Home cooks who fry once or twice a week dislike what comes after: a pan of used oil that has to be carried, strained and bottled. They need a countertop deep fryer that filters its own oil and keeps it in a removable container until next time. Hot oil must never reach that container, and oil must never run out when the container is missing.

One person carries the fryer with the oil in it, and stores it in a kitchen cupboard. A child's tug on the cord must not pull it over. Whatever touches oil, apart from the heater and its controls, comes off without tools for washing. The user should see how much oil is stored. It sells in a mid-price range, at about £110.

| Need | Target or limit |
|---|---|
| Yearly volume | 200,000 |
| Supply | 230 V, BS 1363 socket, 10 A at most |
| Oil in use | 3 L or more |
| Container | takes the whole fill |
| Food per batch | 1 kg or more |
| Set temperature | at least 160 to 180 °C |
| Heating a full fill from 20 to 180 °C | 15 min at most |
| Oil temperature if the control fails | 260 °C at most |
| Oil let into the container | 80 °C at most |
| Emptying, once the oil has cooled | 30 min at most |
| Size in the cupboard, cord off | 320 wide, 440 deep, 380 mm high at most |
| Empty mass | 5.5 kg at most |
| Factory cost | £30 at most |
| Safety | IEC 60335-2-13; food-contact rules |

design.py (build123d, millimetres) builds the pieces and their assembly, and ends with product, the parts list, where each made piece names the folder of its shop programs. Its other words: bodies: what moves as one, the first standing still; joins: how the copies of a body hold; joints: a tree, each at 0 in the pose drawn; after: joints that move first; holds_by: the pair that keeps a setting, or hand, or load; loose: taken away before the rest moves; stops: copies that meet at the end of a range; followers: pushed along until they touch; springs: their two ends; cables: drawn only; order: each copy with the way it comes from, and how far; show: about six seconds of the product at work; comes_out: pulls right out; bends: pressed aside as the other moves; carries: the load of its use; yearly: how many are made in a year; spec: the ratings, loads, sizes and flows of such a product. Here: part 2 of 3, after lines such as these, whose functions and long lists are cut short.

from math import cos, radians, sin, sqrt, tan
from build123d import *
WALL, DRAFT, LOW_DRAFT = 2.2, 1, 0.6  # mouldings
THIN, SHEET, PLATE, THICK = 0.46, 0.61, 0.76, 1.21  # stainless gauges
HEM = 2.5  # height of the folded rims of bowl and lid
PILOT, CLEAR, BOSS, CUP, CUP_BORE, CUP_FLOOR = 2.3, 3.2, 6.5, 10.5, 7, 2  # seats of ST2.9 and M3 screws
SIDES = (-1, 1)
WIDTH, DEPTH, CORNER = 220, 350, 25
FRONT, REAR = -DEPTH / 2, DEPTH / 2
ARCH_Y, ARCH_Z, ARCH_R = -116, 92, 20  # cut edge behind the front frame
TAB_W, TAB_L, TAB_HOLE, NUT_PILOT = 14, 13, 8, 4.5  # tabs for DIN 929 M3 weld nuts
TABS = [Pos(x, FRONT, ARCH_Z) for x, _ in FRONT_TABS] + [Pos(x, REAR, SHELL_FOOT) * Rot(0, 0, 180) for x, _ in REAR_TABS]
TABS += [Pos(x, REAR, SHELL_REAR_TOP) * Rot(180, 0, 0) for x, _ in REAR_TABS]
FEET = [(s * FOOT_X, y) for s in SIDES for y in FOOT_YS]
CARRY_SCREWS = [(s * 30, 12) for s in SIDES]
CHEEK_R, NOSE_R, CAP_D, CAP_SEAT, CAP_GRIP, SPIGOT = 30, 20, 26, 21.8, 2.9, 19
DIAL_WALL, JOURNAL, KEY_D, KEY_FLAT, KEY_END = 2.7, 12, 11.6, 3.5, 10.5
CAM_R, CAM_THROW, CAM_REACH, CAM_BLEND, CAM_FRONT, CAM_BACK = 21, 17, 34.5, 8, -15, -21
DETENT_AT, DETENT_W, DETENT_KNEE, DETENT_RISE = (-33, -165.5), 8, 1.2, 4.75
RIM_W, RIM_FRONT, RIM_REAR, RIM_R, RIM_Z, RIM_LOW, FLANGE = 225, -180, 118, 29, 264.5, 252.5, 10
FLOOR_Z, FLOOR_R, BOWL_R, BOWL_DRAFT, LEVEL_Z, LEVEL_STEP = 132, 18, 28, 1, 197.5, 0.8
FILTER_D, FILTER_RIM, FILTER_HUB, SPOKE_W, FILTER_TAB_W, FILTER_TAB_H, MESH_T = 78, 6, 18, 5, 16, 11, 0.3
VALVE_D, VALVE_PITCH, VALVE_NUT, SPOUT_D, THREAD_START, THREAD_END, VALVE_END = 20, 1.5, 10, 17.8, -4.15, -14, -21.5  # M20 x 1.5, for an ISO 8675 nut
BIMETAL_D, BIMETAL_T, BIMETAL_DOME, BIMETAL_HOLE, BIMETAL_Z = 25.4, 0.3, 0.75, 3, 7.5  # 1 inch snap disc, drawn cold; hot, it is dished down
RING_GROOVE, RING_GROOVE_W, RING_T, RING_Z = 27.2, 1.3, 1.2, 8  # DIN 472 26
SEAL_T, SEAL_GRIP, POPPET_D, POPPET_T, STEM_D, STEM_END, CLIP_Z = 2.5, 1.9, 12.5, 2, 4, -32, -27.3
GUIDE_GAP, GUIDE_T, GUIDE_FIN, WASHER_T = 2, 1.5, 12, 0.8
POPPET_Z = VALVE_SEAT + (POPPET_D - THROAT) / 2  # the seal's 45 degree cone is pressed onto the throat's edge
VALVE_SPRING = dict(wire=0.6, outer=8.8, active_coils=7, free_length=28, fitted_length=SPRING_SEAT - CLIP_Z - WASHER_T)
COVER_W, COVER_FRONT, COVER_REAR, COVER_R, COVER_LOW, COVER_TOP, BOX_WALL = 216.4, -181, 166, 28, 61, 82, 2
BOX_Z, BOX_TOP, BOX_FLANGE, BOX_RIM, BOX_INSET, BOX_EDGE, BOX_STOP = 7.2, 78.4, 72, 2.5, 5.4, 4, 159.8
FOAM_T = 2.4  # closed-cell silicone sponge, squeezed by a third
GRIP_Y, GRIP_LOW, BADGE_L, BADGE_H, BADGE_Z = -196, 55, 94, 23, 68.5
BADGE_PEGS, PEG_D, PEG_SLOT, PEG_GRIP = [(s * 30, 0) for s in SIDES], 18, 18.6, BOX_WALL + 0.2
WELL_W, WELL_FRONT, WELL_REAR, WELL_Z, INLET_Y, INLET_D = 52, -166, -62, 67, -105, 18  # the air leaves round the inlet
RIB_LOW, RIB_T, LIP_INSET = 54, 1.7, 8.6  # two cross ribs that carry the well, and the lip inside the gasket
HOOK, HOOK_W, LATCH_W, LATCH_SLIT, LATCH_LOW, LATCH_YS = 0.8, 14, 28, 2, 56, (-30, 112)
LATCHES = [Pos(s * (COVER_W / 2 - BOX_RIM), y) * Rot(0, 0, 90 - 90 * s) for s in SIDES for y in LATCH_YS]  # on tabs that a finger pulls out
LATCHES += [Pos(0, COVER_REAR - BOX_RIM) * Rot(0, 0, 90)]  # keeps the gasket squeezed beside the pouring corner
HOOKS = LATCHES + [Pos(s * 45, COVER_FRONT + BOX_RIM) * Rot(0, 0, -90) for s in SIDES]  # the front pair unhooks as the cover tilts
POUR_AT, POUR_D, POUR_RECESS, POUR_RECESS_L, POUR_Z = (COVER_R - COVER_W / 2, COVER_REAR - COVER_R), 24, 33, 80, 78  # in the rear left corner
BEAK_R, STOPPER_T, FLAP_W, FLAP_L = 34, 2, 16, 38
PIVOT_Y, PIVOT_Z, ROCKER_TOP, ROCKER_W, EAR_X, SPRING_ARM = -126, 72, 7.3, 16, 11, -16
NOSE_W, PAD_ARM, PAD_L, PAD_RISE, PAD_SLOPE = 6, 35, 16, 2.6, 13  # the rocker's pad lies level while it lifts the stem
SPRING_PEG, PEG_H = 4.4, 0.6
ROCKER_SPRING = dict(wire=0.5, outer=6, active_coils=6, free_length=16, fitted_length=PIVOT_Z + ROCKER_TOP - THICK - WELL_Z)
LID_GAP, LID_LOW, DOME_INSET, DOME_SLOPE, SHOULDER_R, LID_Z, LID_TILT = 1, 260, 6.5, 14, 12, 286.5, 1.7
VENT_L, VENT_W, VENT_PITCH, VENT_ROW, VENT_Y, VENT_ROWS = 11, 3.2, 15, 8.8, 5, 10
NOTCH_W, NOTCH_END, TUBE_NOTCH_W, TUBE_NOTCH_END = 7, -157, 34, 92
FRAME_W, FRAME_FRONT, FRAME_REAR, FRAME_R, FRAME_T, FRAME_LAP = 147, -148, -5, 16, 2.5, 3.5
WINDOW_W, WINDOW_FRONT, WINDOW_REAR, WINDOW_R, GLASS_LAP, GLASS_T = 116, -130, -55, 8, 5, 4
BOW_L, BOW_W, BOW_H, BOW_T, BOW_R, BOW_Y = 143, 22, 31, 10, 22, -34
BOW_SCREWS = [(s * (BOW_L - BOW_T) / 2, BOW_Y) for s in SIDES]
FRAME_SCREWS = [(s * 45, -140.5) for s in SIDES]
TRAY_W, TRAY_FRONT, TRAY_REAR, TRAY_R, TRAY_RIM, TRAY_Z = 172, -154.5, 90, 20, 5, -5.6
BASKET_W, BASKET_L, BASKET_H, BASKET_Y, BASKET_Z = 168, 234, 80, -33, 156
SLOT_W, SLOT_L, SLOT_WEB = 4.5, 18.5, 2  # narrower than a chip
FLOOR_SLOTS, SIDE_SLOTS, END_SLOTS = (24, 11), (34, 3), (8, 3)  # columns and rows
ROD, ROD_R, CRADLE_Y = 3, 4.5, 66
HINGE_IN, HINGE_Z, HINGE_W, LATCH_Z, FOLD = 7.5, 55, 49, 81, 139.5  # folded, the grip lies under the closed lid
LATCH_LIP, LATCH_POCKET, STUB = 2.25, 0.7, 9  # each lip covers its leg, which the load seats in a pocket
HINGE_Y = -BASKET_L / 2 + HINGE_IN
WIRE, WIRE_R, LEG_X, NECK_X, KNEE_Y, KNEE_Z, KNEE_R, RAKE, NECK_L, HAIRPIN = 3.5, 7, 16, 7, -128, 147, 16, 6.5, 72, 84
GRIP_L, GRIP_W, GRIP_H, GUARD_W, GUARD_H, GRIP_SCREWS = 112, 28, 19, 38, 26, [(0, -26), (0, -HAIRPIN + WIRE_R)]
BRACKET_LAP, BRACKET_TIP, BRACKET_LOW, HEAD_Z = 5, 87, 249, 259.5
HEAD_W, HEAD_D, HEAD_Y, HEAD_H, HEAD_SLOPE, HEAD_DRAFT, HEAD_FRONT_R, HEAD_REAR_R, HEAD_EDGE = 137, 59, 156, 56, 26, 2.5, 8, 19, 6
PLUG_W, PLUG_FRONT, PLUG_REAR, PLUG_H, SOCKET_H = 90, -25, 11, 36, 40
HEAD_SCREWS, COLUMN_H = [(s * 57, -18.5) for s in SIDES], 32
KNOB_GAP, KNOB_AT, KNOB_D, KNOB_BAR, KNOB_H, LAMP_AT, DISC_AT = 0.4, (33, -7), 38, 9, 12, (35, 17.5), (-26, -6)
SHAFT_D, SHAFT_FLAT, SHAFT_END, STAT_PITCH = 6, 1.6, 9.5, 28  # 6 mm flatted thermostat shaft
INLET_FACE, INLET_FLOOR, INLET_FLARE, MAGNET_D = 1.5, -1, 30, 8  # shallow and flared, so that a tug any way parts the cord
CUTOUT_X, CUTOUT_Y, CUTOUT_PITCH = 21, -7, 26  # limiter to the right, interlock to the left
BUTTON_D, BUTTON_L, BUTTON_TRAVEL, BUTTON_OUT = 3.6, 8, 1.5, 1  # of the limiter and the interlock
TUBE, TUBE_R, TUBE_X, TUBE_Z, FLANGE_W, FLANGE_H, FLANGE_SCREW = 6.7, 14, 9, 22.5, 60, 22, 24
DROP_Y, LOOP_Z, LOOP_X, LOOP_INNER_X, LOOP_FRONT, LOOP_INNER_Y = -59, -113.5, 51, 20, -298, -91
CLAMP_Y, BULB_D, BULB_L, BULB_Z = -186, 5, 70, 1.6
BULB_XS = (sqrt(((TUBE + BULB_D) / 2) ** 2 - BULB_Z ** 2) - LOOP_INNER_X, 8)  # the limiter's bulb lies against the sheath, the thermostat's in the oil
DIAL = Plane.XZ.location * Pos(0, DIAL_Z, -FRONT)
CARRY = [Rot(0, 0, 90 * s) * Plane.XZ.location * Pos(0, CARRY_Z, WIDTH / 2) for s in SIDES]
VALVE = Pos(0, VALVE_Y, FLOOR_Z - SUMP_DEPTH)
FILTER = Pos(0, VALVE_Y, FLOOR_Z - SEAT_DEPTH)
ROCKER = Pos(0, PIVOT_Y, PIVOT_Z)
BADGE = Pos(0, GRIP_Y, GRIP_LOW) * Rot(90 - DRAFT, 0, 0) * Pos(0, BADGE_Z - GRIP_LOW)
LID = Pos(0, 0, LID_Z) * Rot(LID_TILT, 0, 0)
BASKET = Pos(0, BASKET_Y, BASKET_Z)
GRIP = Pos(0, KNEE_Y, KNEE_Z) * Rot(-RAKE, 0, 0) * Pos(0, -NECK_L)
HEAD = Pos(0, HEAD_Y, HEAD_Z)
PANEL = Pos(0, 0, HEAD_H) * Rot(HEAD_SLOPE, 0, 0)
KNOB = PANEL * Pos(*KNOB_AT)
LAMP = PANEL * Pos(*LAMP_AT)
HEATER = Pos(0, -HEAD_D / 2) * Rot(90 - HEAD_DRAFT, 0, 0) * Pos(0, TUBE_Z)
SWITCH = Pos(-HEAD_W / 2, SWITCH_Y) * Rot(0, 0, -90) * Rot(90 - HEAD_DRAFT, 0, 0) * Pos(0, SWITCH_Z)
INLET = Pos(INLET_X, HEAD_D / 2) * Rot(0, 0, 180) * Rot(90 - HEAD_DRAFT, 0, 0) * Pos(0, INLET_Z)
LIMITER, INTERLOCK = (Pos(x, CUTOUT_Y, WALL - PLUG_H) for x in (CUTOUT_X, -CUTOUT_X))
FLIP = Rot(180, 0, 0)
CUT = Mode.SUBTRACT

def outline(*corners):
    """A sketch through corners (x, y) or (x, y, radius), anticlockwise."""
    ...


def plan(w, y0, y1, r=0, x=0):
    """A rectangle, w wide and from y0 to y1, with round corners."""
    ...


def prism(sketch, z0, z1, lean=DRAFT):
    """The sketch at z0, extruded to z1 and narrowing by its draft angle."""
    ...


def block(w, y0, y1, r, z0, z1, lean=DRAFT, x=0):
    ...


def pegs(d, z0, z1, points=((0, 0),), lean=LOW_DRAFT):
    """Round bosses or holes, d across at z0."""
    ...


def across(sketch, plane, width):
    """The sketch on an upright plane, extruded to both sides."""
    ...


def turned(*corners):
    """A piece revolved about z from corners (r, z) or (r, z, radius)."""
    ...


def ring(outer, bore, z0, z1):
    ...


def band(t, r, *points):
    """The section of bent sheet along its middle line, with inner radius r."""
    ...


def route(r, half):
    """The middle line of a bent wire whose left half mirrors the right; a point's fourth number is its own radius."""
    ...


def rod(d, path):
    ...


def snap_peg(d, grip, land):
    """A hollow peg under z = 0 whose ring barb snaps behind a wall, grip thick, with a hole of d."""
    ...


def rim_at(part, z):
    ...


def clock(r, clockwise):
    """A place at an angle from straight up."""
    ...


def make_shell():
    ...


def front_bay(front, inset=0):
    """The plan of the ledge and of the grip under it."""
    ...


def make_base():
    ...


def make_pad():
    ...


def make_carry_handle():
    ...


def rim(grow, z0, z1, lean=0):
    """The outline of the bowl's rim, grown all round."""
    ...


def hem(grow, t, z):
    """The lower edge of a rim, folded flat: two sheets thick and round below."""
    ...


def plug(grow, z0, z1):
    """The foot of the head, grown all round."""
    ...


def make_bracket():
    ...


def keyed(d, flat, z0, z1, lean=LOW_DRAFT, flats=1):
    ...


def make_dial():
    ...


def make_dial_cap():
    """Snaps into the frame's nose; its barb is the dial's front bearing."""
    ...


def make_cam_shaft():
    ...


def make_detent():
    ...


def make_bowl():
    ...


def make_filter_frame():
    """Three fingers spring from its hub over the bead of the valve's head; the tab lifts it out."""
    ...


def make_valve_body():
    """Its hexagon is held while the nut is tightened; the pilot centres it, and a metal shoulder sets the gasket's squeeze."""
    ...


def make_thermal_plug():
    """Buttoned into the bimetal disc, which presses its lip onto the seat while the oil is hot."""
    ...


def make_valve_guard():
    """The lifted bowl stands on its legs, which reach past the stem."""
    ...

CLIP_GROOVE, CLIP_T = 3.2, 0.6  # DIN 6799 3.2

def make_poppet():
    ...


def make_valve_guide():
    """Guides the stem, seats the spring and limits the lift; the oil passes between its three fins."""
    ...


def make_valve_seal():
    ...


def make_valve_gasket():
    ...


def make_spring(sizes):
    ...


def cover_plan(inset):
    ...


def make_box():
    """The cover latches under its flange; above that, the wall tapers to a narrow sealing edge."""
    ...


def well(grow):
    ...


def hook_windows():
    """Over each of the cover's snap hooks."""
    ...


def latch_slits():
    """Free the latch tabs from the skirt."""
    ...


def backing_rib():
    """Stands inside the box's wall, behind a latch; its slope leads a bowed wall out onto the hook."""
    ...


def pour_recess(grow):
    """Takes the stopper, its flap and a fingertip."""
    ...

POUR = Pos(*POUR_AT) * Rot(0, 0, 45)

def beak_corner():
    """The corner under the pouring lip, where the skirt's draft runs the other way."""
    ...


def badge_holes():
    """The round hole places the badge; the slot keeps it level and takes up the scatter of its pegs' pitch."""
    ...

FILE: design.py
def make_cover():
    under, catch = COVER_TOP - BOX_WALL, BOX_FLANGE - BOX_WALL
    hook = across(outline((-HOOK, catch), (-HOOK, catch - 0.6), (0.8, catch - 4), (0.8, catch)), Plane.XZ, HOOK_W)
    tab = block(BOX_WALL, -LATCH_W / 2, LATCH_W / 2, 0, COVER_LOW, LATCH_LOW, x=BOX_RIM - BOX_WALL / 2)
    with BuildPart() as finger_room:
        add(prism(front_bay(GRIP_Y, BOX_WALL), GRIP_LOW, under))
        add(prism(cover_plan(0.4), under, GRIP_LOW), mode=CUT)
    with BuildPart() as lip:
        add(prism(cover_plan(LIP_INSET), under, under - 3.6, 2))
        add(prism(cover_plan(LIP_INSET + 1.4), under - 3.6, under, 2), mode=CUT)
    with BuildPart() as ribs:  # shallow at their ends, where oil and air pass
        x = COVER_W / 2 - LIP_INSET - 1
        add(across(outline((-x, under), (-x, under - 3.6), (-WELL_W / 2 - 8, RIB_LOW), (WELL_W / 2 + 8, RIB_LOW), (x, under - 3.6), (x, under)), Plane.XZ, DEPTH))
        add(Part() + [block(COVER_W, y - RIB_T / 2, y + RIB_T / 2, 0, under, RIB_LOW, LOW_DRAFT) for y in (PIVOT_Y, WELL_REAR + BOX_WALL / 2)], mode=Mode.INTERSECT)
    with BuildPart() as beak:
        add(prism(cover_plan(-0.3), under, COVER_LOW, LOW_DRAFT))
        add(beak_corner(), mode=Mode.INTERSECT)
        add(POUR * prism(outline((-14, 20), (14, 20), (14, COVER_R - 3.3), (0, BEAK_R + 1.5, 5), (-14, COVER_R - 3.3)), under, COVER_TOP))
    with BuildPart() as p:
        add([prism(cover_plan(0), COVER_LOW, COVER_TOP), prism(front_bay(GRIP_Y), GRIP_LOW, COVER_TOP), beak.part])
        add([prism(cover_plan(BOX_WALL), COVER_LOW, under), prism(cover_plan(-0.2), GRIP_LOW, COVER_LOW), finger_room.part], mode=CUT)
        add(hook_windows() + latch_slits() + badge_holes(), mode=CUT)
        add([lip.part, ribs.part] + [at * hook for at in HOOKS] + [at * part for part in (tab, backing_rib()) for at in LATCHES])
        # the well that catches the oil, and the pouring hole
        add([well(BOX_WALL), pour_recess(BOX_WALL)])
        add([well(0), pour_recess(0)] + pegs(POUR_D, POUR_Z, POUR_Z - BOX_WALL, [POUR_AT]), mode=CUT)
        add(pegs(INLET_D, WELL_Z, WELL_Z - BOX_WALL, [(0, INLET_Y)]), mode=CUT)
        # ribs that the cam locks behind, cradles of the rocker's pin with closed ends, and the spring's peg
        lock = FRONT - CAM_BACK + 0.6
        cradle = outline((-5, -5.5), (5, -5.5), (4, 3.5), (1.8, 3.5), (1.25, 1.3), (1.25, 0), (-1.25, 0), (-1.25, 1.3), (-1.8, 3.5), (-4, 3.5))
        for s in SIDES:
            add(block(18, lock, lock + WALL, 0, WELL_Z, COVER_TOP, x=s * (ROCKER_W / 2 + 9.6)))
            add(ROCKER * Pos(s * (EAR_X + 2.3)) * across(cradle, Plane.YZ, 4))
            add(ROCKER * Pos(s * (EAR_X + 5)) * across(outline((-5, -5.5), (5, -5.5), (4, 3.5), (-4, 3.5)), Plane.YZ, 1.4))
        add([ROCKER * Plane.YZ.location * seat for seat in pegs(3, -EAR_X - 4.3, EAR_X + 4.3, lean=0)], mode=CUT)
        add(pegs(SPRING_PEG, WELL_Z, WELL_Z + 5, [(0, PIVOT_Y + SPRING_ARM)], 3))
    return p.part


def make_box_gasket():  # tight between the cover's skirt and lip
    with BuildPart() as p:
        add(prism(cover_plan(BOX_WALL), 0, FOAM_T, 0))
        add(prism(cover_plan(LIP_INSET + 0.3), 0, FOAM_T, 0), mode=CUT)
    return p.part


def make_badge():
    with BuildPart() as p:
        with BuildSketch():
            SlotOverall(BADGE_L, BADGE_H)
        extrude(amount=1.5)
        fillet(rim_at(p, 1.5), 1)
        add([Pos(*at) * snap_peg(PEG_D, PEG_GRIP, 0.5) for at in BADGE_PEGS])
    return p.part


def make_stopper():
    """Its bead catches under the cover; the flap folds up between finger and thumb."""
    r, flange, under = POUR_D / 2 + 0.2, POUR_RECESS / 2 - 1.5, -BOX_WALL - 0.1
    with BuildPart() as p:
        add(turned((0, 0), (r - 2, 0), (r - 1.9, -5), (r - 0.7, -5), (r + 0.5, under - 0.7), (r, under), (r, 0), (flange, 0), (flange, STOPPER_T), (0, STOPPER_T)))
        add(Rot(0, 0, -90) * block(FLAP_W, 4, FLAP_L, 6, STOPPER_T, COVER_TOP - POUR_Z, 5))
    return p.part


BUTTON_ARM = FRONT - (CAM_FRONT + CAM_BACK) / 2 - PIVOT_Y


def make_rocker():
    """The cam presses its nose down; its tail unplugs the box and lifts the poppet."""
    mid, ear, front, rear = ROCKER_TOP - THICK / 2, EAR_X - THICK / 2, BUTTON_ARM + 10, PAD_ARM - 9
    pad_end = (PAD_ARM + PAD_L, mid + PAD_RISE - PAD_L * tan(radians(PAD_SLOPE)))
    with BuildPart() as flanges:
        add(Pos(0, (front + rear) / 2) * across(band(THICK, THICK, (-ear, -5), (-ear, mid), (ear, mid), (ear, -5)), Plane.XZ, rear - front))
        add(across(outline((front, ROCKER_TOP), (front, 2), (-3, -3.8, 4), (3, -3.8, 4), (rear, 2), (rear, ROCKER_TOP)), Plane.YZ, 3 * EAR_X), mode=Mode.INTERSECT)
    with BuildPart() as p:
        add([block(NOSE_W, BUTTON_ARM - 5, 0, 2.5, ROCKER_TOP - THICK, ROCKER_TOP, 0), flanges.part])
        add(across(band(THICK, THICK, (0, mid), (PAD_ARM - 5, mid), (PAD_ARM, mid + PAD_RISE), pad_end), Plane.YZ, ROCKER_W))
        Cylinder(1.6, 4 * EAR_X, rotation=(0, 90, 0), mode=CUT)
        add(pegs(5, 0, 10, [(0, INLET_Y - PIVOT_Y)], 0) + pegs(3.1, 0, 10, [(0, BUTTON_ARM)], 0) + pegs(SPRING_PEG, ROCKER_TOP - PEG_H, 10, [(0, SPRING_ARM)], 0), mode=CUT)
        add(pegs(SPRING_PEG, ROCKER_TOP - THICK - PEG_H, ROCKER_TOP - THICK, [(0, SPRING_ARM)], 0))
    return p.part


def make_inlet_plug():
    seat, r = WELL_Z - 0.2 - PIVOT_Z - ROCKER_TOP, INLET_D / 2 + 3
    return turned((0, seat), (r, seat), (r, seat + 1.5), (4, seat + 3, 1), (4, -THICK), (2.5, -THICK), (2.5, 0), (3.3, 0), (3.3, 0.5), (2, 2), (0, 2))


# Lid

def lid_form(t):
    """What lies under the lid's sheet, grown by t."""
    with BuildPart() as dome:
        add(rim(t - DOME_INSET, RIM_Z, LID_Z + 10, DOME_SLOPE))
        split(bisect_by=Plane(LID).offset(t - THIN), keep=Keep.BOTTOM)
        fillet(dome.faces().sort_by(Axis.Z)[-1].edges(), SHOULDER_R + t)
    with BuildPart() as p:
        add(rim(LID_GAP - THIN + t, LID_LOW, RIM_Z + t))
        fillet(rim_at(p, RIM_Z + t), 1.8 + t)
        add(dome.part)
        fillet(p.faces().filter_by(Plane.XY).sort_by(Axis.Z)[-1].inner_wires()[0].edges(), 2.5 - t)
    return p.part


def frame_plan(inset):
    return plan(FRAME_W - 2 * inset, FRAME_FRONT + inset, FRAME_REAR - inset, FRAME_R - inset)


def lid_cutouts():
    """The vents and the window's opening."""
    with BuildSketch() as s:
        for row in range(VENT_ROWS):
            with Locations((0, VENT_Y + row * VENT_ROW)), GridLocations(VENT_PITCH, 0, 8 if row == VENT_ROWS - 1 else 11 - row % 2, 1):
                SlotOverall(VENT_L, VENT_W)
        add(frame_plan(FRAME_LAP - 0.3))
    return s.sketch


def make_lid():
    with BuildPart() as p:
        add(lid_form(THIN))
        add(lid_form(0), mode=CUT)
        add(rim(LID_GAP + 1, LID_LOW - 1, LID_LOW + HEM), mode=CUT)
        add(hem(LID_GAP + THIN, THIN, LID_LOW))  # turned outward
        with BuildSketch(Plane.XY.offset(LID_LOW)):
            add(lid_cutouts())
            add([plan(NOTCH_W, RIM_FRONT - 10, NOTCH_END, 3, s * LEG_X) for s in SIDES])  # for the basket's handle
            add(plan(TUBE_NOTCH_W, TUBE_NOTCH_END, RIM_REAR + 10, 4))  # for the element
        extrude(amount=2 * (LID_Z - LID_LOW), mode=CUT)
    return p.part


def window_plan(grow):
    return plan(WINDOW_W + 2 * grow, WINDOW_FRONT - grow, WINDOW_REAR + grow, WINDOW_R + grow)


def make_window_frame():
    with BuildPart() as ribs:  # locate it in the lid, and the glass in it
        add(prism(frame_plan(FRAME_LAP), 0, -2.5))
        add(prism(frame_plan(FRAME_LAP + 1.5), -2.5, 0), mode=CUT)
        add(prism(window_plan(GLASS_LAP + 3), 0, -2.5))
        add(prism(window_plan(GLASS_LAP + 1.5), -2.5, 0), mode=CUT)
    with BuildPart() as p:
        add(prism(frame_plan(0), 0, FRAME_T, 5))
        fillet(rim_at(p, FRAME_T), 1.5)
        add([ribs.part] + pegs(BOSS, 0, TRAY_Z, BOW_SCREWS + FRAME_SCREWS))
        add([prism(window_plan(1), FRAME_T, 0, 20)] + pegs(CLEAR + 0.2, TRAY_Z, FRAME_T, BOW_SCREWS) + pegs(PILOT, TRAY_Z, FRAME_T - 1.2, FRAME_SCREWS), mode=CUT)
    return p.part


def bow(inset, depth):
    """The lid handle's arch, set in by inset."""
    x, top = BOW_L / 2 - inset, BOW_H - inset
    lean = top * tan(radians(1.5))
    return across(outline((-x, 0), (x, 0), (x - lean, top, BOW_R - inset), (lean - x, top, BOW_R - inset)), Plane.XZ, depth)


def bow_body(inset):
    with BuildPart() as p:
        add(bow(inset, 2 * BOW_W))
        add(block(2 * BOW_L, inset - BOW_W / 2, BOW_W / 2 - inset, 0, 0, 2 * BOW_H), mode=Mode.INTERSECT)
        fillet([e for e in p.edges() if (e @ 0.5).Z > 1 and abs((e @ 0.5).Y) > 1], 2.8 - inset)
    return p.part


def make_lid_handle():
    screws = [(x, 0) for x, _ in BOW_SCREWS]
    with BuildPart() as hollow:
        add(bow_body(2))
        add([block(2.6, -BOW_W, BOW_W, 0, BOW_H, 0, LOW_DRAFT, s * (BOW_L / 2 - BOW_T + 0.6)) for s in SIDES], mode=CUT)
        add(pegs(BOSS + 1, BOW_H, 0, screws), mode=CUT)
    with BuildPart() as p:
        add(bow_body(0))
        add([hollow.part, bow(BOW_T, 2 * BOW_W)] + pegs(PILOT + 0.1, 0, 19, screws), mode=CUT)
    return p.part


def tray_form(t):
    """What lies under the sheet of the lid's inner tray, grown by t."""
    out = THIN - t
    grow, top, floor = out * 0.6 - TRAY_RIM, -THIN - out, TRAY_Z - out
    with BuildPart() as p:
        add(block(TRAY_W + 40, TRAY_FRONT - 20, TRAY_REAR + 20, 0, -30, top, 0))
        add(block(TRAY_W + 2 * grow, TRAY_FRONT - grow, TRAY_REAR + grow, TRAY_R + grow, top, floor, 30), mode=CUT)
        fillet(p.faces().sort_by(Axis.Z)[-1].inner_wires()[0].edges(), 2 + t)
        fillet(rim_at(p, floor), 2 + out)
    return p.part

def tray_cutouts():
    with BuildSketch() as s:
        add(window_plan(0))
        with Locations((0, VENT_Y + 4 * VENT_ROW)), GridLocations(28, VENT_ROW, 5, 8):
            SlotOverall(22, 4)
        with Locations(*BOW_SCREWS, *FRAME_SCREWS):
            Circle(CLEAR / 2)
    return s.sketch


def make_lid_tray():  # clamps the glass and holds the odour filter
    with BuildPart() as p:
        add(tray_form(THIN))
        add(tray_form(0), mode=CUT)
        add(block(TRAY_W, TRAY_FRONT, TRAY_REAR, TRAY_R, -10, 0, 0), mode=Mode.INTERSECT)
        add(prism(tray_cutouts(), -10, 0, 0), mode=CUT)
    return p.part


def make_glass_gasket():
    with BuildPart() as p:
        add(prism(window_plan(GLASS_LAP + 1.5), 0, -TRAY_Z - 0.4, 0))
        add([prism(window_plan(0.5), 0, 1.2, 0), prism(window_plan(GLASS_LAP), 1.2, -TRAY_Z, 0)], mode=CUT)
        with BuildPart():  # a narrow bead, which the thin tray can squeeze by a fifth
            add(prism(window_plan(3), 1.2, 2, 0))
            add(prism(window_plan(1.8), 1.2, 2, 0), mode=CUT)
    return p.part


# Basket

def perforation(columns, rows, x=0, y=0):
    with BuildSketch() as s:
        with Locations((x, y)), GridLocations(SLOT_W + SLOT_WEB, SLOT_L + SLOT_WEB, columns, rows):
            SlotOverall(SLOT_L, SLOT_W, rotation=90)
    return s.sketch


def make_basket():
    mid, x, y = THIN / 2, (BASKET_W - THIN) / 2, (BASKET_L - THIN) / 2
    end_x = (FLOOR_SLOTS[0] - END_SLOTS[0]) * (SLOT_W + SLOT_WEB) / 2
    with BuildPart() as p:
        add(across(band(THIN, 1, (-x, BASKET_H), (-x, mid), (x, mid), (x, BASKET_H)), Plane.XZ, BASKET_L - 2 * ROD))
        add(across(band(THIN, 1, (-y, BASKET_H), (-y, mid), (y, mid), (y, BASKET_H)), Plane.YZ, BASKET_W - 2 * ROD))
        with BuildSketch():
            add(perforation(*FLOOR_SLOTS))
        extrude(amount=THIN, mode=CUT)
        with BuildSketch(Plane.YZ.offset(-BASKET_W)):
            add(perforation(*SIDE_SLOTS, 0, BASKET_H / 2))
        extrude(amount=2 * BASKET_W, mode=CUT)
        with BuildSketch(Plane.XZ.offset(-BASKET_L)):  # plain in the middle, for the hinge and the hook
            add([perforation(*END_SLOTS, s * end_x, BASKET_H / 2) for s in SIDES])
            with Locations((0, BASKET_H / 2)):
                Circle(SLOT_W / 2)  # for the die's pilot
        extrude(amount=2 * BASKET_L, mode=CUT)
    return p.part


ROD_X, ROD_Y, ROD_Z = (BASKET_W + ROD) / 2, (BASKET_L + ROD) / 2, BASKET_H - ROD / 2


def rim_wire_path():
    return route(ROD_R, [(0.1, ROD_Y, ROD_Z), (ROD_X, ROD_Y, ROD_Z), (ROD_X, -ROD_Y, ROD_Z)])


def cradle_path():
    """Runs under the basket, with a foot at each side that stands on the bowl's floor."""
    sole = FLOOR_Z - BASKET_Z + ROD / 2
    return route(ROD_R, [(ROD_X, 0, BASKET_H - ROD), (ROD_X, 0, sole), (ROD_X - 15, 0, sole), (ROD_X - 15, 0, -ROD / 2)])


def hook_path():
    """Straddles the bowl's rim to let the basket drip; its inner legs bear on the wall and keep it level."""
    return route(ROD_R, [(12, -ROD_Y, ROD), (12, -ROD_Y, 30), (12, -ROD_Y - 14, 30), (12, -ROD_Y - 14, 16)])

def handle_path():
    neck = [(x, (GRIP * Pos(0, y)).position.Y, (GRIP * Pos(0, y)).position.Z) for x, y in ((LEG_X, NECK_L - 26), (NECK_X, 8), (NECK_X, -HAIRPIN))]
    jog = BASKET_H + 8
    return route(WIRE_R, [(HINGE_W / 2 + STUB, HINGE_Y, HINGE_Z), (LEG_X, HINGE_Y, HINGE_Z), (LEG_X, HINGE_Y, jog), (LEG_X, KNEE_Y, jog + HINGE_Y - KNEE_Y),
                          (LEG_X, KNEE_Y, KNEE_Z, KNEE_R), *neck])


def make_rim_wire():
    return rod(ROD, rim_wire_path())


def make_cradle():
    return rod(ROD, cradle_path())


def make_hook():
    return rod(ROD, hook_path())


def make_handle_wire():
    return rod(WIRE, handle_path())


def make_hinge_plate():  # about the handle's pivot
    """The ears carry the handle; its legs spring behind the lips of the latch above, and are squeezed together to fold it."""
    web, reach, ear, latch = THIN + THICK / 2 - HINGE_IN, 6, (HINGE_W - THICK) / 2, LATCH_Z - HINGE_Z
    lip, slot, mouth = LEG_X - LATCH_LIP, WIRE / 2 + 0.1, 2 * reach
    with BuildPart() as p:
        add(across(band(THICK, THICK, (-ear, reach), (-ear, web), (ear, web), (ear, reach)), Plane.XY, 14))
        add(across(band(THICK, THICK, (web, ROD - HINGE_Z), (web, latch), (mouth, latch)), Plane.YZ, HINGE_W - 6))
        fillet(p.edges().filter_by(Axis.X).filter_by(lambda e: (e @ 0).Y > reach - 0.1 and (e @ 0).Z < 8), 3)
        Cylinder(WIRE / 2 + 0.15, 2 * HINGE_W, rotation=(0, 90, 0), mode=CUT)
        with BuildSketch(Plane.XY.offset(latch)):
            add(plan(2 * (LEG_X + slot), -slot, LATCH_POCKET, 0))
            add(outline((-lip, 0), (lip, 0), (lip, 4.5), (LEG_X + 2.5, mouth), (-LEG_X - 2.5, mouth), (-lip, 4.5)))
            add(plan(2 * LEG_X, 0, slot))
            with Locations([(s * LEG_X, LATCH_POCKET) for s in SIDES]):
                Circle(slot)
        extrude(amount=THICK, both=True, mode=CUT)
    return p.part


def grip_body(inset):
    """Half of the grip, above its seam."""
    rows = [(1, GUARD_W - 3, GUARD_H - 3), (-3, GUARD_W, GUARD_H), (-6, GUARD_W, GUARD_H), (-12, GRIP_W + 2, GRIP_H + 1.5), (-20, GRIP_W, GRIP_H),
            (-GRIP_L - 1, GRIP_W, GRIP_H)]
    with BuildPart() as p:
        for y, w, h in rows:
            x, z, r = w / 2 - inset, h / 2 - inset, h * 0.36 - inset
            with BuildSketch(Plane.XZ.offset(-y)):
                add(outline((-x, 0), (x, 0), (x - z / 12, z, r), (z / 12 - x, z, r)))
        loft(ruled=True)
        add(block(2 * GUARD_W, inset - GRIP_L, -inset, 0, 0, GUARD_H, 2), mode=Mode.INTERSECT)
    return p.part


def wire_seats():
    return [Plane.XZ.location * seat for seat in pegs(WIRE, 0, HAIRPIN - WIRE_R, [(s * NECK_X, 0) for s in SIDES], 0)]


def make_grip(upper):
    with BuildPart() as inside:  # ribs that clamp the wire, and screw bosses
        add([block(GUARD_W, y - 0.8, y + 0.8, 0, GRIP_H, 0, LOW_DRAFT) for y in (-16, -42, -64, -HAIRPIN - WIRE / 2 - 1)])
        add(pegs(BOSS if upper else CUP - 0.3, GRIP_H / 2, 0, GRIP_SCREWS))
        add(grip_body(1), mode=Mode.INTERSECT)
    with BuildPart() as p:
        add(grip_body(0))
        add(grip_body(2), mode=CUT)
        add(inside.part)
        add(wire_seats(), mode=CUT)
        if upper:
            add(pegs(PILOT, 0, GRIP_H / 2 - 1.5, GRIP_SCREWS), mode=CUT)
        else:
            add(pegs(CUP_BORE - 0.4, GRIP_H / 2, CUP_FLOOR + 0.5, GRIP_SCREWS) + pegs(CLEAR, 0, CUP_FLOOR + 0.5, GRIP_SCREWS), mode=CUT)
    return p.part


# Control head

def head_plan(inset):
    x, y, front, rear = HEAD_W / 2 - inset, HEAD_D / 2 - inset, HEAD_FRONT_R - inset, HEAD_REAR_R - inset
    return outline((-x, -y, front), (x, -y, front), (x, y, rear), (-x, y, rear))


def head_body(inset):
    with BuildPart() as p:
        add(prism(head_plan(inset), 0, HEAD_H + 20, HEAD_DRAFT))
        split(bisect_by=Plane(PANEL).offset(-inset), keep=Keep.BOTTOM)
        fillet(p.faces().sort_by(Axis.Z)[-1].edges(), HEAD_EDGE - inset)
    return p.part


def head_openings():
    """For the element, the switch and the cord inlet: a side core each."""
    element = [block(30, -8.5, 8.5, 2, 20, -WALL - 0.5, 0)] + pegs(CLEAR, 20, -WALL - 0.5, [(s * FLANGE_SCREW, 0) for s in SIDES], 0)
    shapes = (HEATER, element), (SWITCH, [block(19.2, -4.6, 4.6, 0, 20, -WALL - 0.5, 0)]), (INLET, [block(36.2, -8.1, 8.1, 0, 20, -WALL - 0.5, 0)])
    return [[at * Rot(HEAD_DRAFT, 0, 0) * shape for shape in group] for at, group in shapes]


def make_head():
    def upright(at):  # through the sloping panel, in the line of draw
        return Pos((at * Pos(0, 0, -WALL / 2)).position)

    with BuildPart() as bosses:
        add(pegs(BOSS + 0.5, HEAD_H, COLUMN_H, HEAD_SCREWS))
        add(head_body(1), mode=Mode.INTERSECT)
    with BuildPart() as p:
        add(head_body(0))
        add(head_body(WALL), mode=CUT)
        add(bosses.part)
        add(pegs(PILOT + 0.1, COLUMN_H, COLUMN_H + 12, HEAD_SCREWS) + sum(head_openings(), []), mode=CUT)
        add([upright(KNOB * Pos(x)) * pegs(d, 4, -4)[0] for x, d in ((0, 9), (-STAT_PITCH / 2, 3.8), (STAT_PITCH / 2, 3.8))], mode=CUT)
        add(upright(LAMP) * block(12.2, -2.8, 2.8, 0, 4, -4, LOW_DRAFT), mode=CUT)
        add([KNOB * clock(KNOB_D / 2 + 2.5, a) * block(1.2, -1.5, 1.5, 0, 0, -0.3, HEAD_SLOPE + 3) for a in range(-130, -29, 20)], mode=CUT)  # 150 to 190 C
        add([PANEL * disc for disc in pegs(23, 0, 0.4, [DISC_AT], HEAD_SLOPE + 8)])
    return p.part


CUTOUT_SCREWS = [(s * CUTOUT_X + k * CUTOUT_PITCH / 2, CUTOUT_Y) for s in SIDES for k in SIDES]


def make_head_base():
    with BuildPart() as p:
        add([prism(head_plan(WALL + 0.2), 0, WALL, HEAD_DRAFT), plug(0, 0, -PLUG_H)] + pegs(CUP + 0.7, WALL, COLUMN_H, HEAD_SCREWS))
        add([plug(-WALL, WALL, WALL - PLUG_H)] + pegs(CUP_BORE + 0.4, 0, COLUMN_H - CUP_FLOOR, HEAD_SCREWS), mode=CUT)
        add(pegs(CLEAR, COLUMN_H, COLUMN_H - CUP_FLOOR, HEAD_SCREWS) + pegs(CLEAR, WALL - PLUG_H, -PLUG_H, CUTOUT_SCREWS), mode=CUT)
        add(pegs(5, WALL - PLUG_H, -PLUG_H, [(s * CUTOUT_X, CUTOUT_Y) for s in SIDES]), mode=CUT)
    return p.part


def knob_body(inset):
    with BuildPart() as p:
        add(pegs(KNOB_D - 2 * inset, KNOB_GAP, 4.6 - inset, lean=3))
        add(block(KNOB_D - 2 - 2 * inset, inset - KNOB_BAR / 2, KNOB_BAR / 2 - inset, 3 - inset, KNOB_GAP, KNOB_H - inset, 3))
        if not inset:
            fillet(rim_at(p, KNOB_H), 1.5)
    return p.part


def make_knob():
    with BuildPart() as hub:
        add(pegs(SHAFT_D + 4, SHAFT_END + 1, 1))
        add(knob_body(0.6), mode=Mode.INTERSECT)
    with BuildPart() as p:
        add(knob_body(0))
        add(knob_body(1.6), mode=CUT)
        add(hub.part)
        add(Rot(0, 0, 90) * keyed(SHAFT_D + 0.7, SHAFT_FLAT + 0.35, KNOB_GAP, SHAFT_END, 0.55), mode=CUT)
        add(block(6, -2, 2, 0.6, KNOB_H, KNOB_H - 0.5, 10, 7 - KNOB_D / 2), mode=CUT)  # index window
    return p.part


EARTH_AT, CAPILLARY_AT, GROMMET_D, CAPILLARY_D = (0, -4.5), (0, 3.8), 7, 1  # the hole passes a bulb beside a capillary
SLEEVE_D = 2  # silicone-glass sleeving on the capillaries
COLLAR_BORE, COLLAR_H, COLLARS = TUBE + 0.1, 2, [(s * TUBE_X, 0) for s in SIDES]


def make_heater_plate():
    """Carries the element, welded into two drawn collars; its hood guards the capillaries."""
    top = FLANGE_H / 2 + 2
    with BuildPart() as p:
        add(block(FLANGE_W, -FLANGE_H / 2, FLANGE_H / 2 - 2, 2, 0, THICK, 0))
        add(across(band(THICK, THICK, (0, THICK / 2), (top - 1.5, THICK / 2), (top - 1.5, 14)), Plane.YZ, 26))
        add(pegs(COLLAR_BORE + THICK, 0, -COLLAR_H, COLLARS, 0))
        add(pegs(COLLAR_BORE, -COLLAR_H, 2, COLLARS, 0) + pegs(GROMMET_D, -1, 2, [CAPILLARY_AT], 0), mode=CUT)
        add(pegs(CLEAR, -1, 2, [(s * FLANGE_SCREW, 0) for s in SIDES] + [EARTH_AT], 0), mode=CUT)
    return p.part


def make_bulb_clamp():  # about the plane of the element
    """Holds the two sensor bulbs, the limiter's against the sheath; its legs stand the element on the bowl's floor."""
    low, leg, sole = -(TUBE + PLATE) / 2, LOOP_INNER_X + 6, FLOOR_Z - HEAD_Z - LOOP_Z
    with BuildPart() as p:
        add(across(band(PLATE, PLATE, (-leg, sole), (-leg, low), (leg, low), (leg, sole)), Plane.XZ, 10))
        add(across(band(PLATE, PLATE, (-8, 6), (-8, low), (8, low), (8, 6)), Plane.YZ, 2 * LOOP_INNER_X - TUBE - 1))
        add([Plane.XZ.location * hole for hole in pegs(BULB_D, -10, 10, [(x, BULB_Z) for x in BULB_XS], 0)], mode=CUT)
    return p.part


# Bought units, modelled by their outsides; all terminals are 6.3 x 0.8 push-on tabs

def terminals(z0, z1, *points):
    return [block(0.8, y - 3.15, y + 3.15, 0, z0, z1, 0, x) for x, y in points]


TUBE_END = 8 - HEAD_D / 2


def make_element():
    path = route(TUBE_R, [(TUBE_X, TUBE_END, TUBE_Z), (TUBE_X, DROP_Y, TUBE_Z), (TUBE_X, DROP_Y, LOOP_Z), (LOOP_X, DROP_Y, LOOP_Z),
                          (LOOP_X, LOOP_FRONT, LOOP_Z), (LOOP_INNER_X, LOOP_FRONT, LOOP_Z), (LOOP_INNER_X, LOOP_INNER_Y, LOOP_Z)])
    with BuildPart() as p:
        add(rod(TUBE, path))
        add([block(0.8, TUBE_END - 1, TUBE_END + 8, 0, TUBE_Z - 3.15, TUBE_Z + 3.15, 0, s * TUBE_X) for s in SIDES])
    return p.part


def make_thermostat():
    with BuildPart() as p:
        add([block(36, -14, 14, 2, -WALL, -22, 0)] + terminals(-22, -30, (-10, 6), (10, 6), (0, -8)))
        add(pegs(SHAFT_D + 0.1, -WALL, -10, lean=0) + pegs(3, -WALL, -9, [(s * STAT_PITCH / 2, 0) for s in SIDES], 0), mode=CUT)
    return p.part


def make_thermostat_shaft():
    with BuildPart() as p:
        add(pegs(SHAFT_D, -10, 0, lean=0) + [Rot(0, 0, 90) * keyed(SHAFT_D, SHAFT_FLAT, 0, SHAFT_END, 0)])
    return p.part


def make_knob_clip():
    with BuildPart() as p:
        add([keyed(SHAFT_D + 0.6, SHAFT_FLAT + 0.3, 3, 9, 0), keyed(SHAFT_D + 0.9, SHAFT_FLAT + 0.3, 5, 5.6, 0)])
        add(keyed(SHAFT_D - 0.1, SHAFT_FLAT - 0.05, 3, 9, 0), mode=CUT)
    return p.part


def make_grommet():
    with BuildPart() as p:
        add(pegs(GROMMET_D + 2, -1, THICK + 1, lean=0))
        add([ring(GROMMET_D + 3, GROMMET_D, 0, THICK)] + pegs(CAPILLARY_D, -1, THICK + 1, [(s * CAPILLARY_D, 0) for s in SIDES], 0), mode=CUT)
    return p.part


def make_bimetal():
    hole, r, top = BIMETAL_HOLE / 2, BIMETAL_D / 2, BIMETAL_DOME + BIMETAL_T
    return turned((hole, BIMETAL_DOME), (7, BIMETAL_DOME, 80), (r, 0), (r, BIMETAL_T), (7, top, 80), (hole, top))


def make_circlip():
    with BuildPart() as p:
        add(ring(RING_GROOVE, RING_GROOVE - 4.4, 0, RING_T))
        add(block(6, 0, RING_GROOVE, 0, 0, RING_T, 0), mode=CUT)
    return p.part


def make_cutout(depth, height):
    """The limiter or the interlock switch, with the bore of its button in its underside."""
    with BuildPart() as p:
        add([block(CUTOUT_PITCH + 8, -depth / 2, depth / 2, 2, 0, height, 0)] + terminals(height, height + 8, (-8, 0), (8, 0)))
        add(pegs(3, 0, 6, [(s * CUTOUT_PITCH / 2, 0) for s in SIDES], 0) + pegs(BUTTON_D + 0.2, 0, BUTTON_L + 0.5, lean=0), mode=CUT)
    return p.part


def snap_in(w, h, depth, lap, face, r):
    """The body of a snap-in panel part, with its bezel and two barbs."""
    barb = across(outline((w / 2 - 1, -WALL - 0.05), (w / 2 - 1, -WALL - 4), (w / 2, -WALL - 4), (w / 2 + 0.5, -WALL - 0.05)), Plane.XZ, h / 2)
    with BuildPart() as p:
        add([block(w, -h / 2, h / 2, 0, 0, -depth, 0), block(w + 2 * lap[0], -h / 2 - lap[1], h / 2 + lap[1], r, 0, face, 10), barb, barb.mirror(Plane.YZ)])
    return p.part


def make_switch():
    with BuildPart() as p:
        add([snap_in(19, 9, 12, (3.5, 1.8), 1.5, 6)] + terminals(-12, -19, (-5, 0), (5, 0)))
        add(block(17, -3.7, 3.7, 0, 2, -5, 0), mode=CUT)
        add([Plane.XZ.location * hole for hole in pegs(2.1, -4.3, 4.3, [(0, -1)], 0)], mode=CUT)
    return p.part


def make_switch_rocker():
    with BuildPart() as p:
        add(across(outline((-7.5, -1), (0, -3), (7.5, -2.5), (8, 1.8), (0, 2.2), (-7.5, 4.2)), Plane.XZ, 7))
        add([Plane.XZ.location * pin for pin in pegs(2, -4.2, 4.2, [(0, -1)], 0)])
    return p.part


def make_lamp():
    with BuildPart() as p:
        add([snap_in(12, 4.8, 9, (2, 1.6), 1.5, 3.8), block(0.8, -1, 1, 0, -9, -12, 0, -3), block(0.8, -1, 1, 0, -9, -12, 0, 3)])
    return p.part


def make_inlet():
    with BuildPart() as p:
        add([snap_in(36, 16, 9, (3, 3), INLET_FACE, 3)] + terminals(-9, -16, (-11, 0), (0, 0), (11, 0)))
        add([block(32, -6.5, 6.5, 3, INLET_FACE, INLET_FLOOR, INLET_FLARE)] + pegs(MAGNET_D, INLET_FLOOR, INLET_FLOOR - 2, lean=0), mode=CUT)
    return p.part


def make_connector():
    with BuildPart() as p:
        add([block(31.6, -6.3, 6.3, 2.8, INLET_FACE, INLET_FLOOR, INLET_FLARE), block(38, -9, 9, 6, INLET_FACE, 24, 4)] + pegs(10, 24, 38, lean=4))
        add(pegs(MAGNET_D, INLET_FLOOR, INLET_FLOOR + 3, lean=0), mode=CUT)
    return p.part


def make_mains_plug():  # BS 1363
    with BuildPart() as p:
        add([block(48, -22, 26, 10, 0, 22, 3)] + [Plane.XZ.location * sleeve for sleeve in pegs(11, 20, 36, [(0, 11)], 4)])
        add([block(6.35, -8, -4, 0, 0, -17.7, 0, s * 11.1) for s in SIDES] + [block(4, 12.2, 20.2, 0, 0, -22.7, 0)])
    return p.part


def make_screw(d, length, head, height, point):
    """A pan-head screw with a cross recess."""
    with BuildPart() as p:
        add(turned((0, -length), (d / 2 - point / 2, -length), (d / 2, point - length), (d / 2, 0), (head / 2, 0), (head / 2, height, height * 0.55), (0, height)))
        add([Rot(0, 0, a) * block(head * 0.55, -0.35, 0.35, 0, height, height * 0.35, 0) for a in (0, 90)], mode=CUT)
    return p.part


def make_rivet():
    return turned((0, -THICK - 1.8), (1.8, -THICK - 1.8, 2.7), (2.6, -THICK), (1.5, -THICK), (1.5, 0), (2.6, 0), (1.8, 1.8, 2.7), (0, 1.8))


def make_nut(d, flats, height):
    with BuildPart() as p:
        with BuildSketch():
            RegularPolygon(flats / 2, 6, major_radius=False)
            Circle(d / 2, mode=CUT)
        extrude(amount=height)
    return p.part


def make_weld_nut():
    with BuildPart() as p:
        add([make_nut(3, 7.5, 3), ring(NUT_PILOT - 0.05, 3, -0.55, 0)])
    return p.part


def make_clip():
    with BuildPart() as p:
        add(ring(7, CLIP_GROOVE, 0, CLIP_T))
        add(block(2.7, 0, 4, 0, 0, CLIP_T, 0), mode=CUT)
    return p.part


def make_earth_tag():
    with BuildPart() as p:
        add([ring(6, CLEAR, 0, 0.8), block(4, -3.7, -2.9, 0, 0, 10, 0), block(4, -3.7, -2, 0, 0, 0.8, 0)])
    return p.part


MAINS_PLUG = Pos(190, 290, 22) * Rot(0, 0, 100) * FLIP

if __name__ == "__main__":
    pad, carry_handle, cradle, weld_nut = make_pad(), make_carry_handle(), make_cradle(), make_weld_nut()
    short_screw, screw, long_screw = (make_screw(2.9, length, 5.5, 2.4, 2.3) for length in (6.5, 9.5, 16))
    handle_screw, m3_screw = make_screw(4.2, 16, 8, 3.5, 3.4), make_screw(3, 6, 5.6, 2.4, 0.4)
    nut, bulb, button = make_nut(3, 5.5, 2.4), pegs(BULB_D, -BULB_L / 2, BULB_L / 2, lean=0)[0], pegs(BUTTON_D, 0, BUTTON_L, lean=0)[0]

    assembly = Compound(children=[
        Pos() * make_base(),  # Base frame-1
        *[Pos(*at) * pad for at in FEET],  # Foot pad
        Pos() * make_shell(),  # Shell-1
        *[at * Pos(0, TAB_HOLE, SHEET) * weld_nut for at in TABS],  # Weld nut
        *[at * carry_handle for at in CARRY],  # Carry handle
        *[at * Pos(*xy, -SHEET) * FLIP * handle_screw for at in CARRY for xy in CARRY_SCREWS],  # Handle screw
        *[at * Pos(0, TAB_HOLE, -CUP_FLOOR) * FLIP * m3_screw for at in TABS[:4]],  # Base screw
        Pos() * make_bracket(),  # Rear bracket-1
        *[at * Pos(0, TAB_HOLE, -CUP_FLOOR) * FLIP * m3_screw for at in TABS[4:]],  # Bracket screw
        Pos(*DETENT_AT, ARCH_Z) * make_detent(),  # Detent spring-1
        Pos(*DETENT_AT, ARCH_Z + PLATE) * short_screw,  # Detent screw-1
        DIAL * make_dial(),  # Drain dial-1
        DIAL * make_cam_shaft(),  # Cam shaft-1
        DIAL * Pos(0, 0, KEY_END + CUP_FLOOR) * screw,  # Dial screw-1
        DIAL * Pos(0, 0, CAP_SEAT) * make_dial_cap(),  # Dial cap-1
        Pos() * make_box(),  # Oil box-1
        Pos() * make_cover(),  # Box cover-1
        Pos(0, 0, COVER_TOP - BOX_WALL - FOAM_T) * make_box_gasket(),  # Box gasket-1
        BADGE * make_badge(),  # Box badge-1
        Pos(*POUR_AT, POUR_Z) * make_stopper(),  # Stopper-1
        ROCKER * make_rocker(),  # Rocker-1

        ROCKER * Pos(0, BUTTON_ARM, ROCKER_TOP) * make_rivet(),  # Cam button-1
        ROCKER * Rot(0, 90, 0) * Pos(0, 0, -15) * pegs(3, 0, 30, lean=0)[0],  # Rocker pin-1
        Pos(0, PIVOT_Y + SPRING_ARM, WELL_Z) * make_spring(ROCKER_SPRING),  # Rocker spring-1
        Pos(0, INLET_Y, PIVOT_Z + ROCKER_TOP) * make_inlet_plug(),  # Inlet plug-1
        Pos() * make_bowl(),  # Bowl-1
        VALVE * make_valve_body(),  # Valve body-1
        VALVE * make_valve_gasket(),  # Valve gasket-1
        VALVE * make_valve_guard(),  # Valve guard-1
        VALVE * Pos(0, 0, -SHEET - THICK - VALVE_NUT) * make_nut(VALVE_D, 30, VALVE_NUT),  # Valve nut-1
        VALVE * Pos(0, 0, BIMETAL_Z) * make_bimetal(),  # Bimetal disc-1
        VALVE * make_thermal_plug(),  # Thermal plug-1
        VALVE * Pos(0, 0, RING_Z) * make_circlip(),  # Circlip-1
        VALVE * make_poppet(),  # Poppet-1
        VALVE * Pos(0, 0, POPPET_Z - SEAL_T) * make_valve_seal(),  # Valve seal-1
        VALVE * make_valve_guide(),  # Valve guide-1
        VALVE * Pos(0, 0, CLIP_Z) * ring(9, 4.3, 0, WASHER_T),  # Spring washer-1
        VALVE * Pos(0, 0, CLIP_Z + WASHER_T) * make_spring(VALVE_SPRING),  # Valve spring-1
        VALVE * Pos(0, 0, CLIP_Z - CLIP_T) * make_clip(),  # Valve clip-1
        FILTER * make_filter_frame(),  # Filter frame-1
        FILTER * Pos(0, 0, THIN) * pegs(FILTER_D - 4, 0, MESH_T, lean=0)[0],  # Filter mesh-1
        Pos() * make_lid(),  # Lid-1
        LID * make_window_frame(),  # Window frame-1
        LID * Pos(0, BOW_Y, FRAME_T) * make_lid_handle(),  # Lid handle-1
        LID * prism(window_plan(GLASS_LAP), -GLASS_T, 0, 0),  # Window glass-1
        LID * Pos(0, 0, TRAY_Z) * make_glass_gasket(),  # Glass gasket-1
        LID * block(TRAY_W - 20, FRAME_REAR + 2, TRAY_REAR - 10, 10, TRAY_Z, TRAY_Z + 5, 0),  # Odour filter-1
        LID * make_lid_tray(),  # Lid tray-1
        *[LID * Pos(*xy, TRAY_Z - THIN) * FLIP * long_screw for xy in BOW_SCREWS],  # Lid handle screw
        *[LID * Pos(*xy, TRAY_Z - THIN) * FLIP * short_screw for xy in FRAME_SCREWS],  # Frame screw
        BASKET * make_basket(),  # Basket-1
        BASKET * make_rim_wire(),  # Rim wire-1
        *[BASKET * Pos(0, s * CRADLE_Y) * cradle for s in SIDES],  # Cradle wire
        BASKET * make_hook(),  # Basket hook-1
        BASKET * Pos(0, HINGE_Y, HINGE_Z) * make_hinge_plate(),  # Hinge plate-1
        BASKET * make_handle_wire(),  # Handle wire-1
        BASKET * GRIP * make_grip(True),  # Upper grip-1
        BASKET * GRIP * Rot(0, 180, 0) * make_grip(False),  # Lower grip-1
        *[BASKET * GRIP * Pos(*xy, -CUP_FLOOR - 0.5) * FLIP * screw for xy in GRIP_SCREWS],  # Grip screw
        HEAD * make_head(),  # Head housing-1
        HEAD * make_head_base(),  # Head base-1
        *[HEAD * Pos(*xy, COLUMN_H - CUP_FLOOR) * FLIP * screw for xy in HEAD_SCREWS],  # Head screw
        HEAD * make_element(),  # Heating element-1
        HEAD * HEATER * make_heater_plate(),  # Element plate-1
        *[HEAD * HEATER * Pos(s * FLANGE_SCREW, 0, THICK) * m3_screw for s in SIDES],  # Plate screw
        *[HEAD * HEATER * Pos(s * FLANGE_SCREW, 0, -WALL) * FLIP * nut for s in SIDES],  # Plate nut
        HEAD * HEATER * Pos(*CAPILLARY_AT) * make_grommet(),  # Grommet-1
        HEAD * HEATER * Pos(*EARTH_AT, -0.8) * FLIP * m3_screw,  # Earth screw-1
        HEAD * HEATER * Pos(*EARTH_AT) * Rot(0, 180, 0) * make_earth_tag(),  # Earth tag-1
        HEAD * HEATER * Pos(*EARTH_AT, THICK) * ring(7, CLEAR, 0, 0.5),  # Lock washer-1
        HEAD * HEATER * Pos(*EARTH_AT, THICK + 0.5) * nut,  # Earth nut-1
        HEAD * Pos(0, CLAMP_Y, LOOP_Z) * make_bulb_clamp(),  # Bulb clamp-1
        *[HEAD * Pos(x, CLAMP_Y, LOOP_Z + BULB_Z) * Rot(90, 0, 0) * bulb for x in BULB_XS],  # Sensor bulb
        HEAD * KNOB * make_thermostat(),  # Thermostat-1
        HEAD * KNOB * make_thermostat_shaft(),  # Thermostat shaft-1
        *[HEAD * KNOB * Pos(s * STAT_PITCH / 2) * m3_screw for s in SIDES],  # Thermostat screw
        HEAD * KNOB * make_knob(),  # Knob-1
        HEAD * KNOB * Rot(0, 0, 90) * make_knob_clip(),  # Knob clip-1
        HEAD * LIMITER * make_cutout(22, 20),  # Limiter-1
        HEAD * LIMITER * button,  # Reset button-1
        HEAD * INTERLOCK * make_cutout(11, 16),  # Interlock switch-1
        HEAD * INTERLOCK * Pos(0, 0, -BUTTON_OUT) * button,  # Interlock plunger-1
        *[HEAD * Pos(*xy, -PLUG_H) * FLIP * m3_screw for xy in CUTOUT_SCREWS],  # Switch screw
        HEAD * SWITCH * make_switch(),  # Power switch-1
        HEAD * SWITCH * make_switch_rocker(),  # Switch rocker-1
        HEAD * LAMP * make_lamp(),  # Lamp-1
        HEAD * INLET * make_inlet(),  # Cord inlet-1
        HEAD * INLET * make_connector(),  # Cord connector-1
        HEAD * INLET * Pos(0, 0, INLET_FLOOR) * pegs(MAGNET_D, -2, 0, lean=0)[0],  # Inlet keeper-1
        HEAD * INLET * Pos(0, 0, INLET_FLOOR) * pegs(MAGNET_D, 0, 3, lean=0)[0],  # Cord magnet-1
        MAINS_PLUG * make_mains_plug(),  # Mains plug-1
    ])


def spot(at, x=0, y=0, z=0):
    return list((at * Pos(x, y, z)).position)


def way(at, x=0, y=0, z=1):
    return list((at * Pos(x, y, z)).position - at.position)


def copies(name, count):
    return [f"{name}-{n + 1}" for n in range(count)]


def put(names, direction=None, travel=30):
    step = {"put": names if isinstance(names, list) else [names]}
    return step | {"from": direction, "travel": travel} if direction else step


def lead(colour, *stops, d=2):
    """A wire in the head; each stop is a place, a point on it, and the way that the wire runs there."""
    return {"d": d, "finish": colour, "through": [["head", spot(HEAD * at, *point), way(HEAD * at, *heading)] for at, point, heading in stops]}


def capillary(s, unit, point, heading):
    """Bare from its bulb to the grommet, and sleeved from there to its unit, among the live tabs."""
    grommet = (HEATER, (s * CAPILLARY_D, CAPILLARY_AT[1], -1), DOWN)
    return [lead("stainless steel", (Pos(), (BULB_XS[s > 0], CLAMP_Y + BULB_L / 2, LOOP_Z + BULB_Z), BACK), (Pos(), (s, LOOP_INNER_Y, LOOP_Z + 5), BACK),
                 (Pos(), (s, DROP_Y, LOOP_Z + 25), UP), (Pos(), (s, DROP_Y, TUBE_Z - 12), UP), grommet, (unit, point, heading), d=CAPILLARY_D),
            lead("white silicone", grommet, (unit, point, heading), d=SLEEVE_D)]


UP, DOWN, FORTH, BACK, LEFT, RIGHT = [0, 0, 1], [0, 0, -1], [0, -1, 0], [0, 1, 0], [-1, 0, 0], [1, 0, 0]
STEEL, BLACK, MILKY = "stainless steel", "black plastic", "translucent white plastic"
SS304, SS301, NYLON, HOUSING = "stainless steel 304", "stainless spring steel 301", "PA6-GF30", "PBT-GF30 V0"
MADE = {
    "Base frame": ("PP", BLACK), "Foot pad": ("rubber NBR", "black rubber"), "Shell": (SS304, "brushed stainless steel"), "Carry handle": ("PP", BLACK),
    "Rear bracket": (NYLON, BLACK), "Detent spring": (SS301, STEEL), "Drain dial": ("ABS", "chrome"), "Cam shaft": (NYLON, BLACK), "Dial cap": ("ABS", "chrome"),
    "Oil box": ("PP", MILKY), "Box cover": ("PP", MILKY), "Box gasket": ("foam", "white rubber"), "Box badge": ("ABS", "chrome"),
    "Stopper": ("silicone", "white rubber"), "Rocker": (SS304, STEEL), "Rocker spring": (SS301, STEEL), "Inlet plug": ("silicone", "white rubber"),
    "Bowl": (SS304, STEEL), "Valve body": (SS304, STEEL), "Valve gasket": ("rubber FKM", "black rubber"), "Poppet": (SS304, STEEL),
    "Valve seal": ("rubber FKM", "black rubber"), "Valve guide": ("PPS-GF40", BLACK), "Valve spring": (SS301, STEEL), "Filter frame": (SS301, STEEL),
    "Thermal plug": ("rubber FKM", "black rubber"), "Valve guard": (SS304, STEEL),
    "Lid": (SS304, STEEL), "Window frame": ("PPS-GF40", BLACK), "Lid handle": (NYLON, BLACK), "Glass gasket": ("silicone", "black rubber"), "Lid tray": (SS304, STEEL),
    "Basket": (SS304, STEEL), "Rim wire": (SS304, STEEL), "Cradle wire": (SS304, STEEL), "Basket hook": (SS304, STEEL), "Hinge plate": (SS304, STEEL),
    "Handle wire": (SS301, STEEL), "Upper grip": (NYLON, BLACK), "Lower grip": (NYLON, BLACK),
    "Head housing": (HOUSING, BLACK), "Head base": (HOUSING, BLACK), "Knob": ("PC-ABS V0", BLACK), "Element plate": (SS304, STEEL), "Bulb clamp": (SS304, STEEL)}
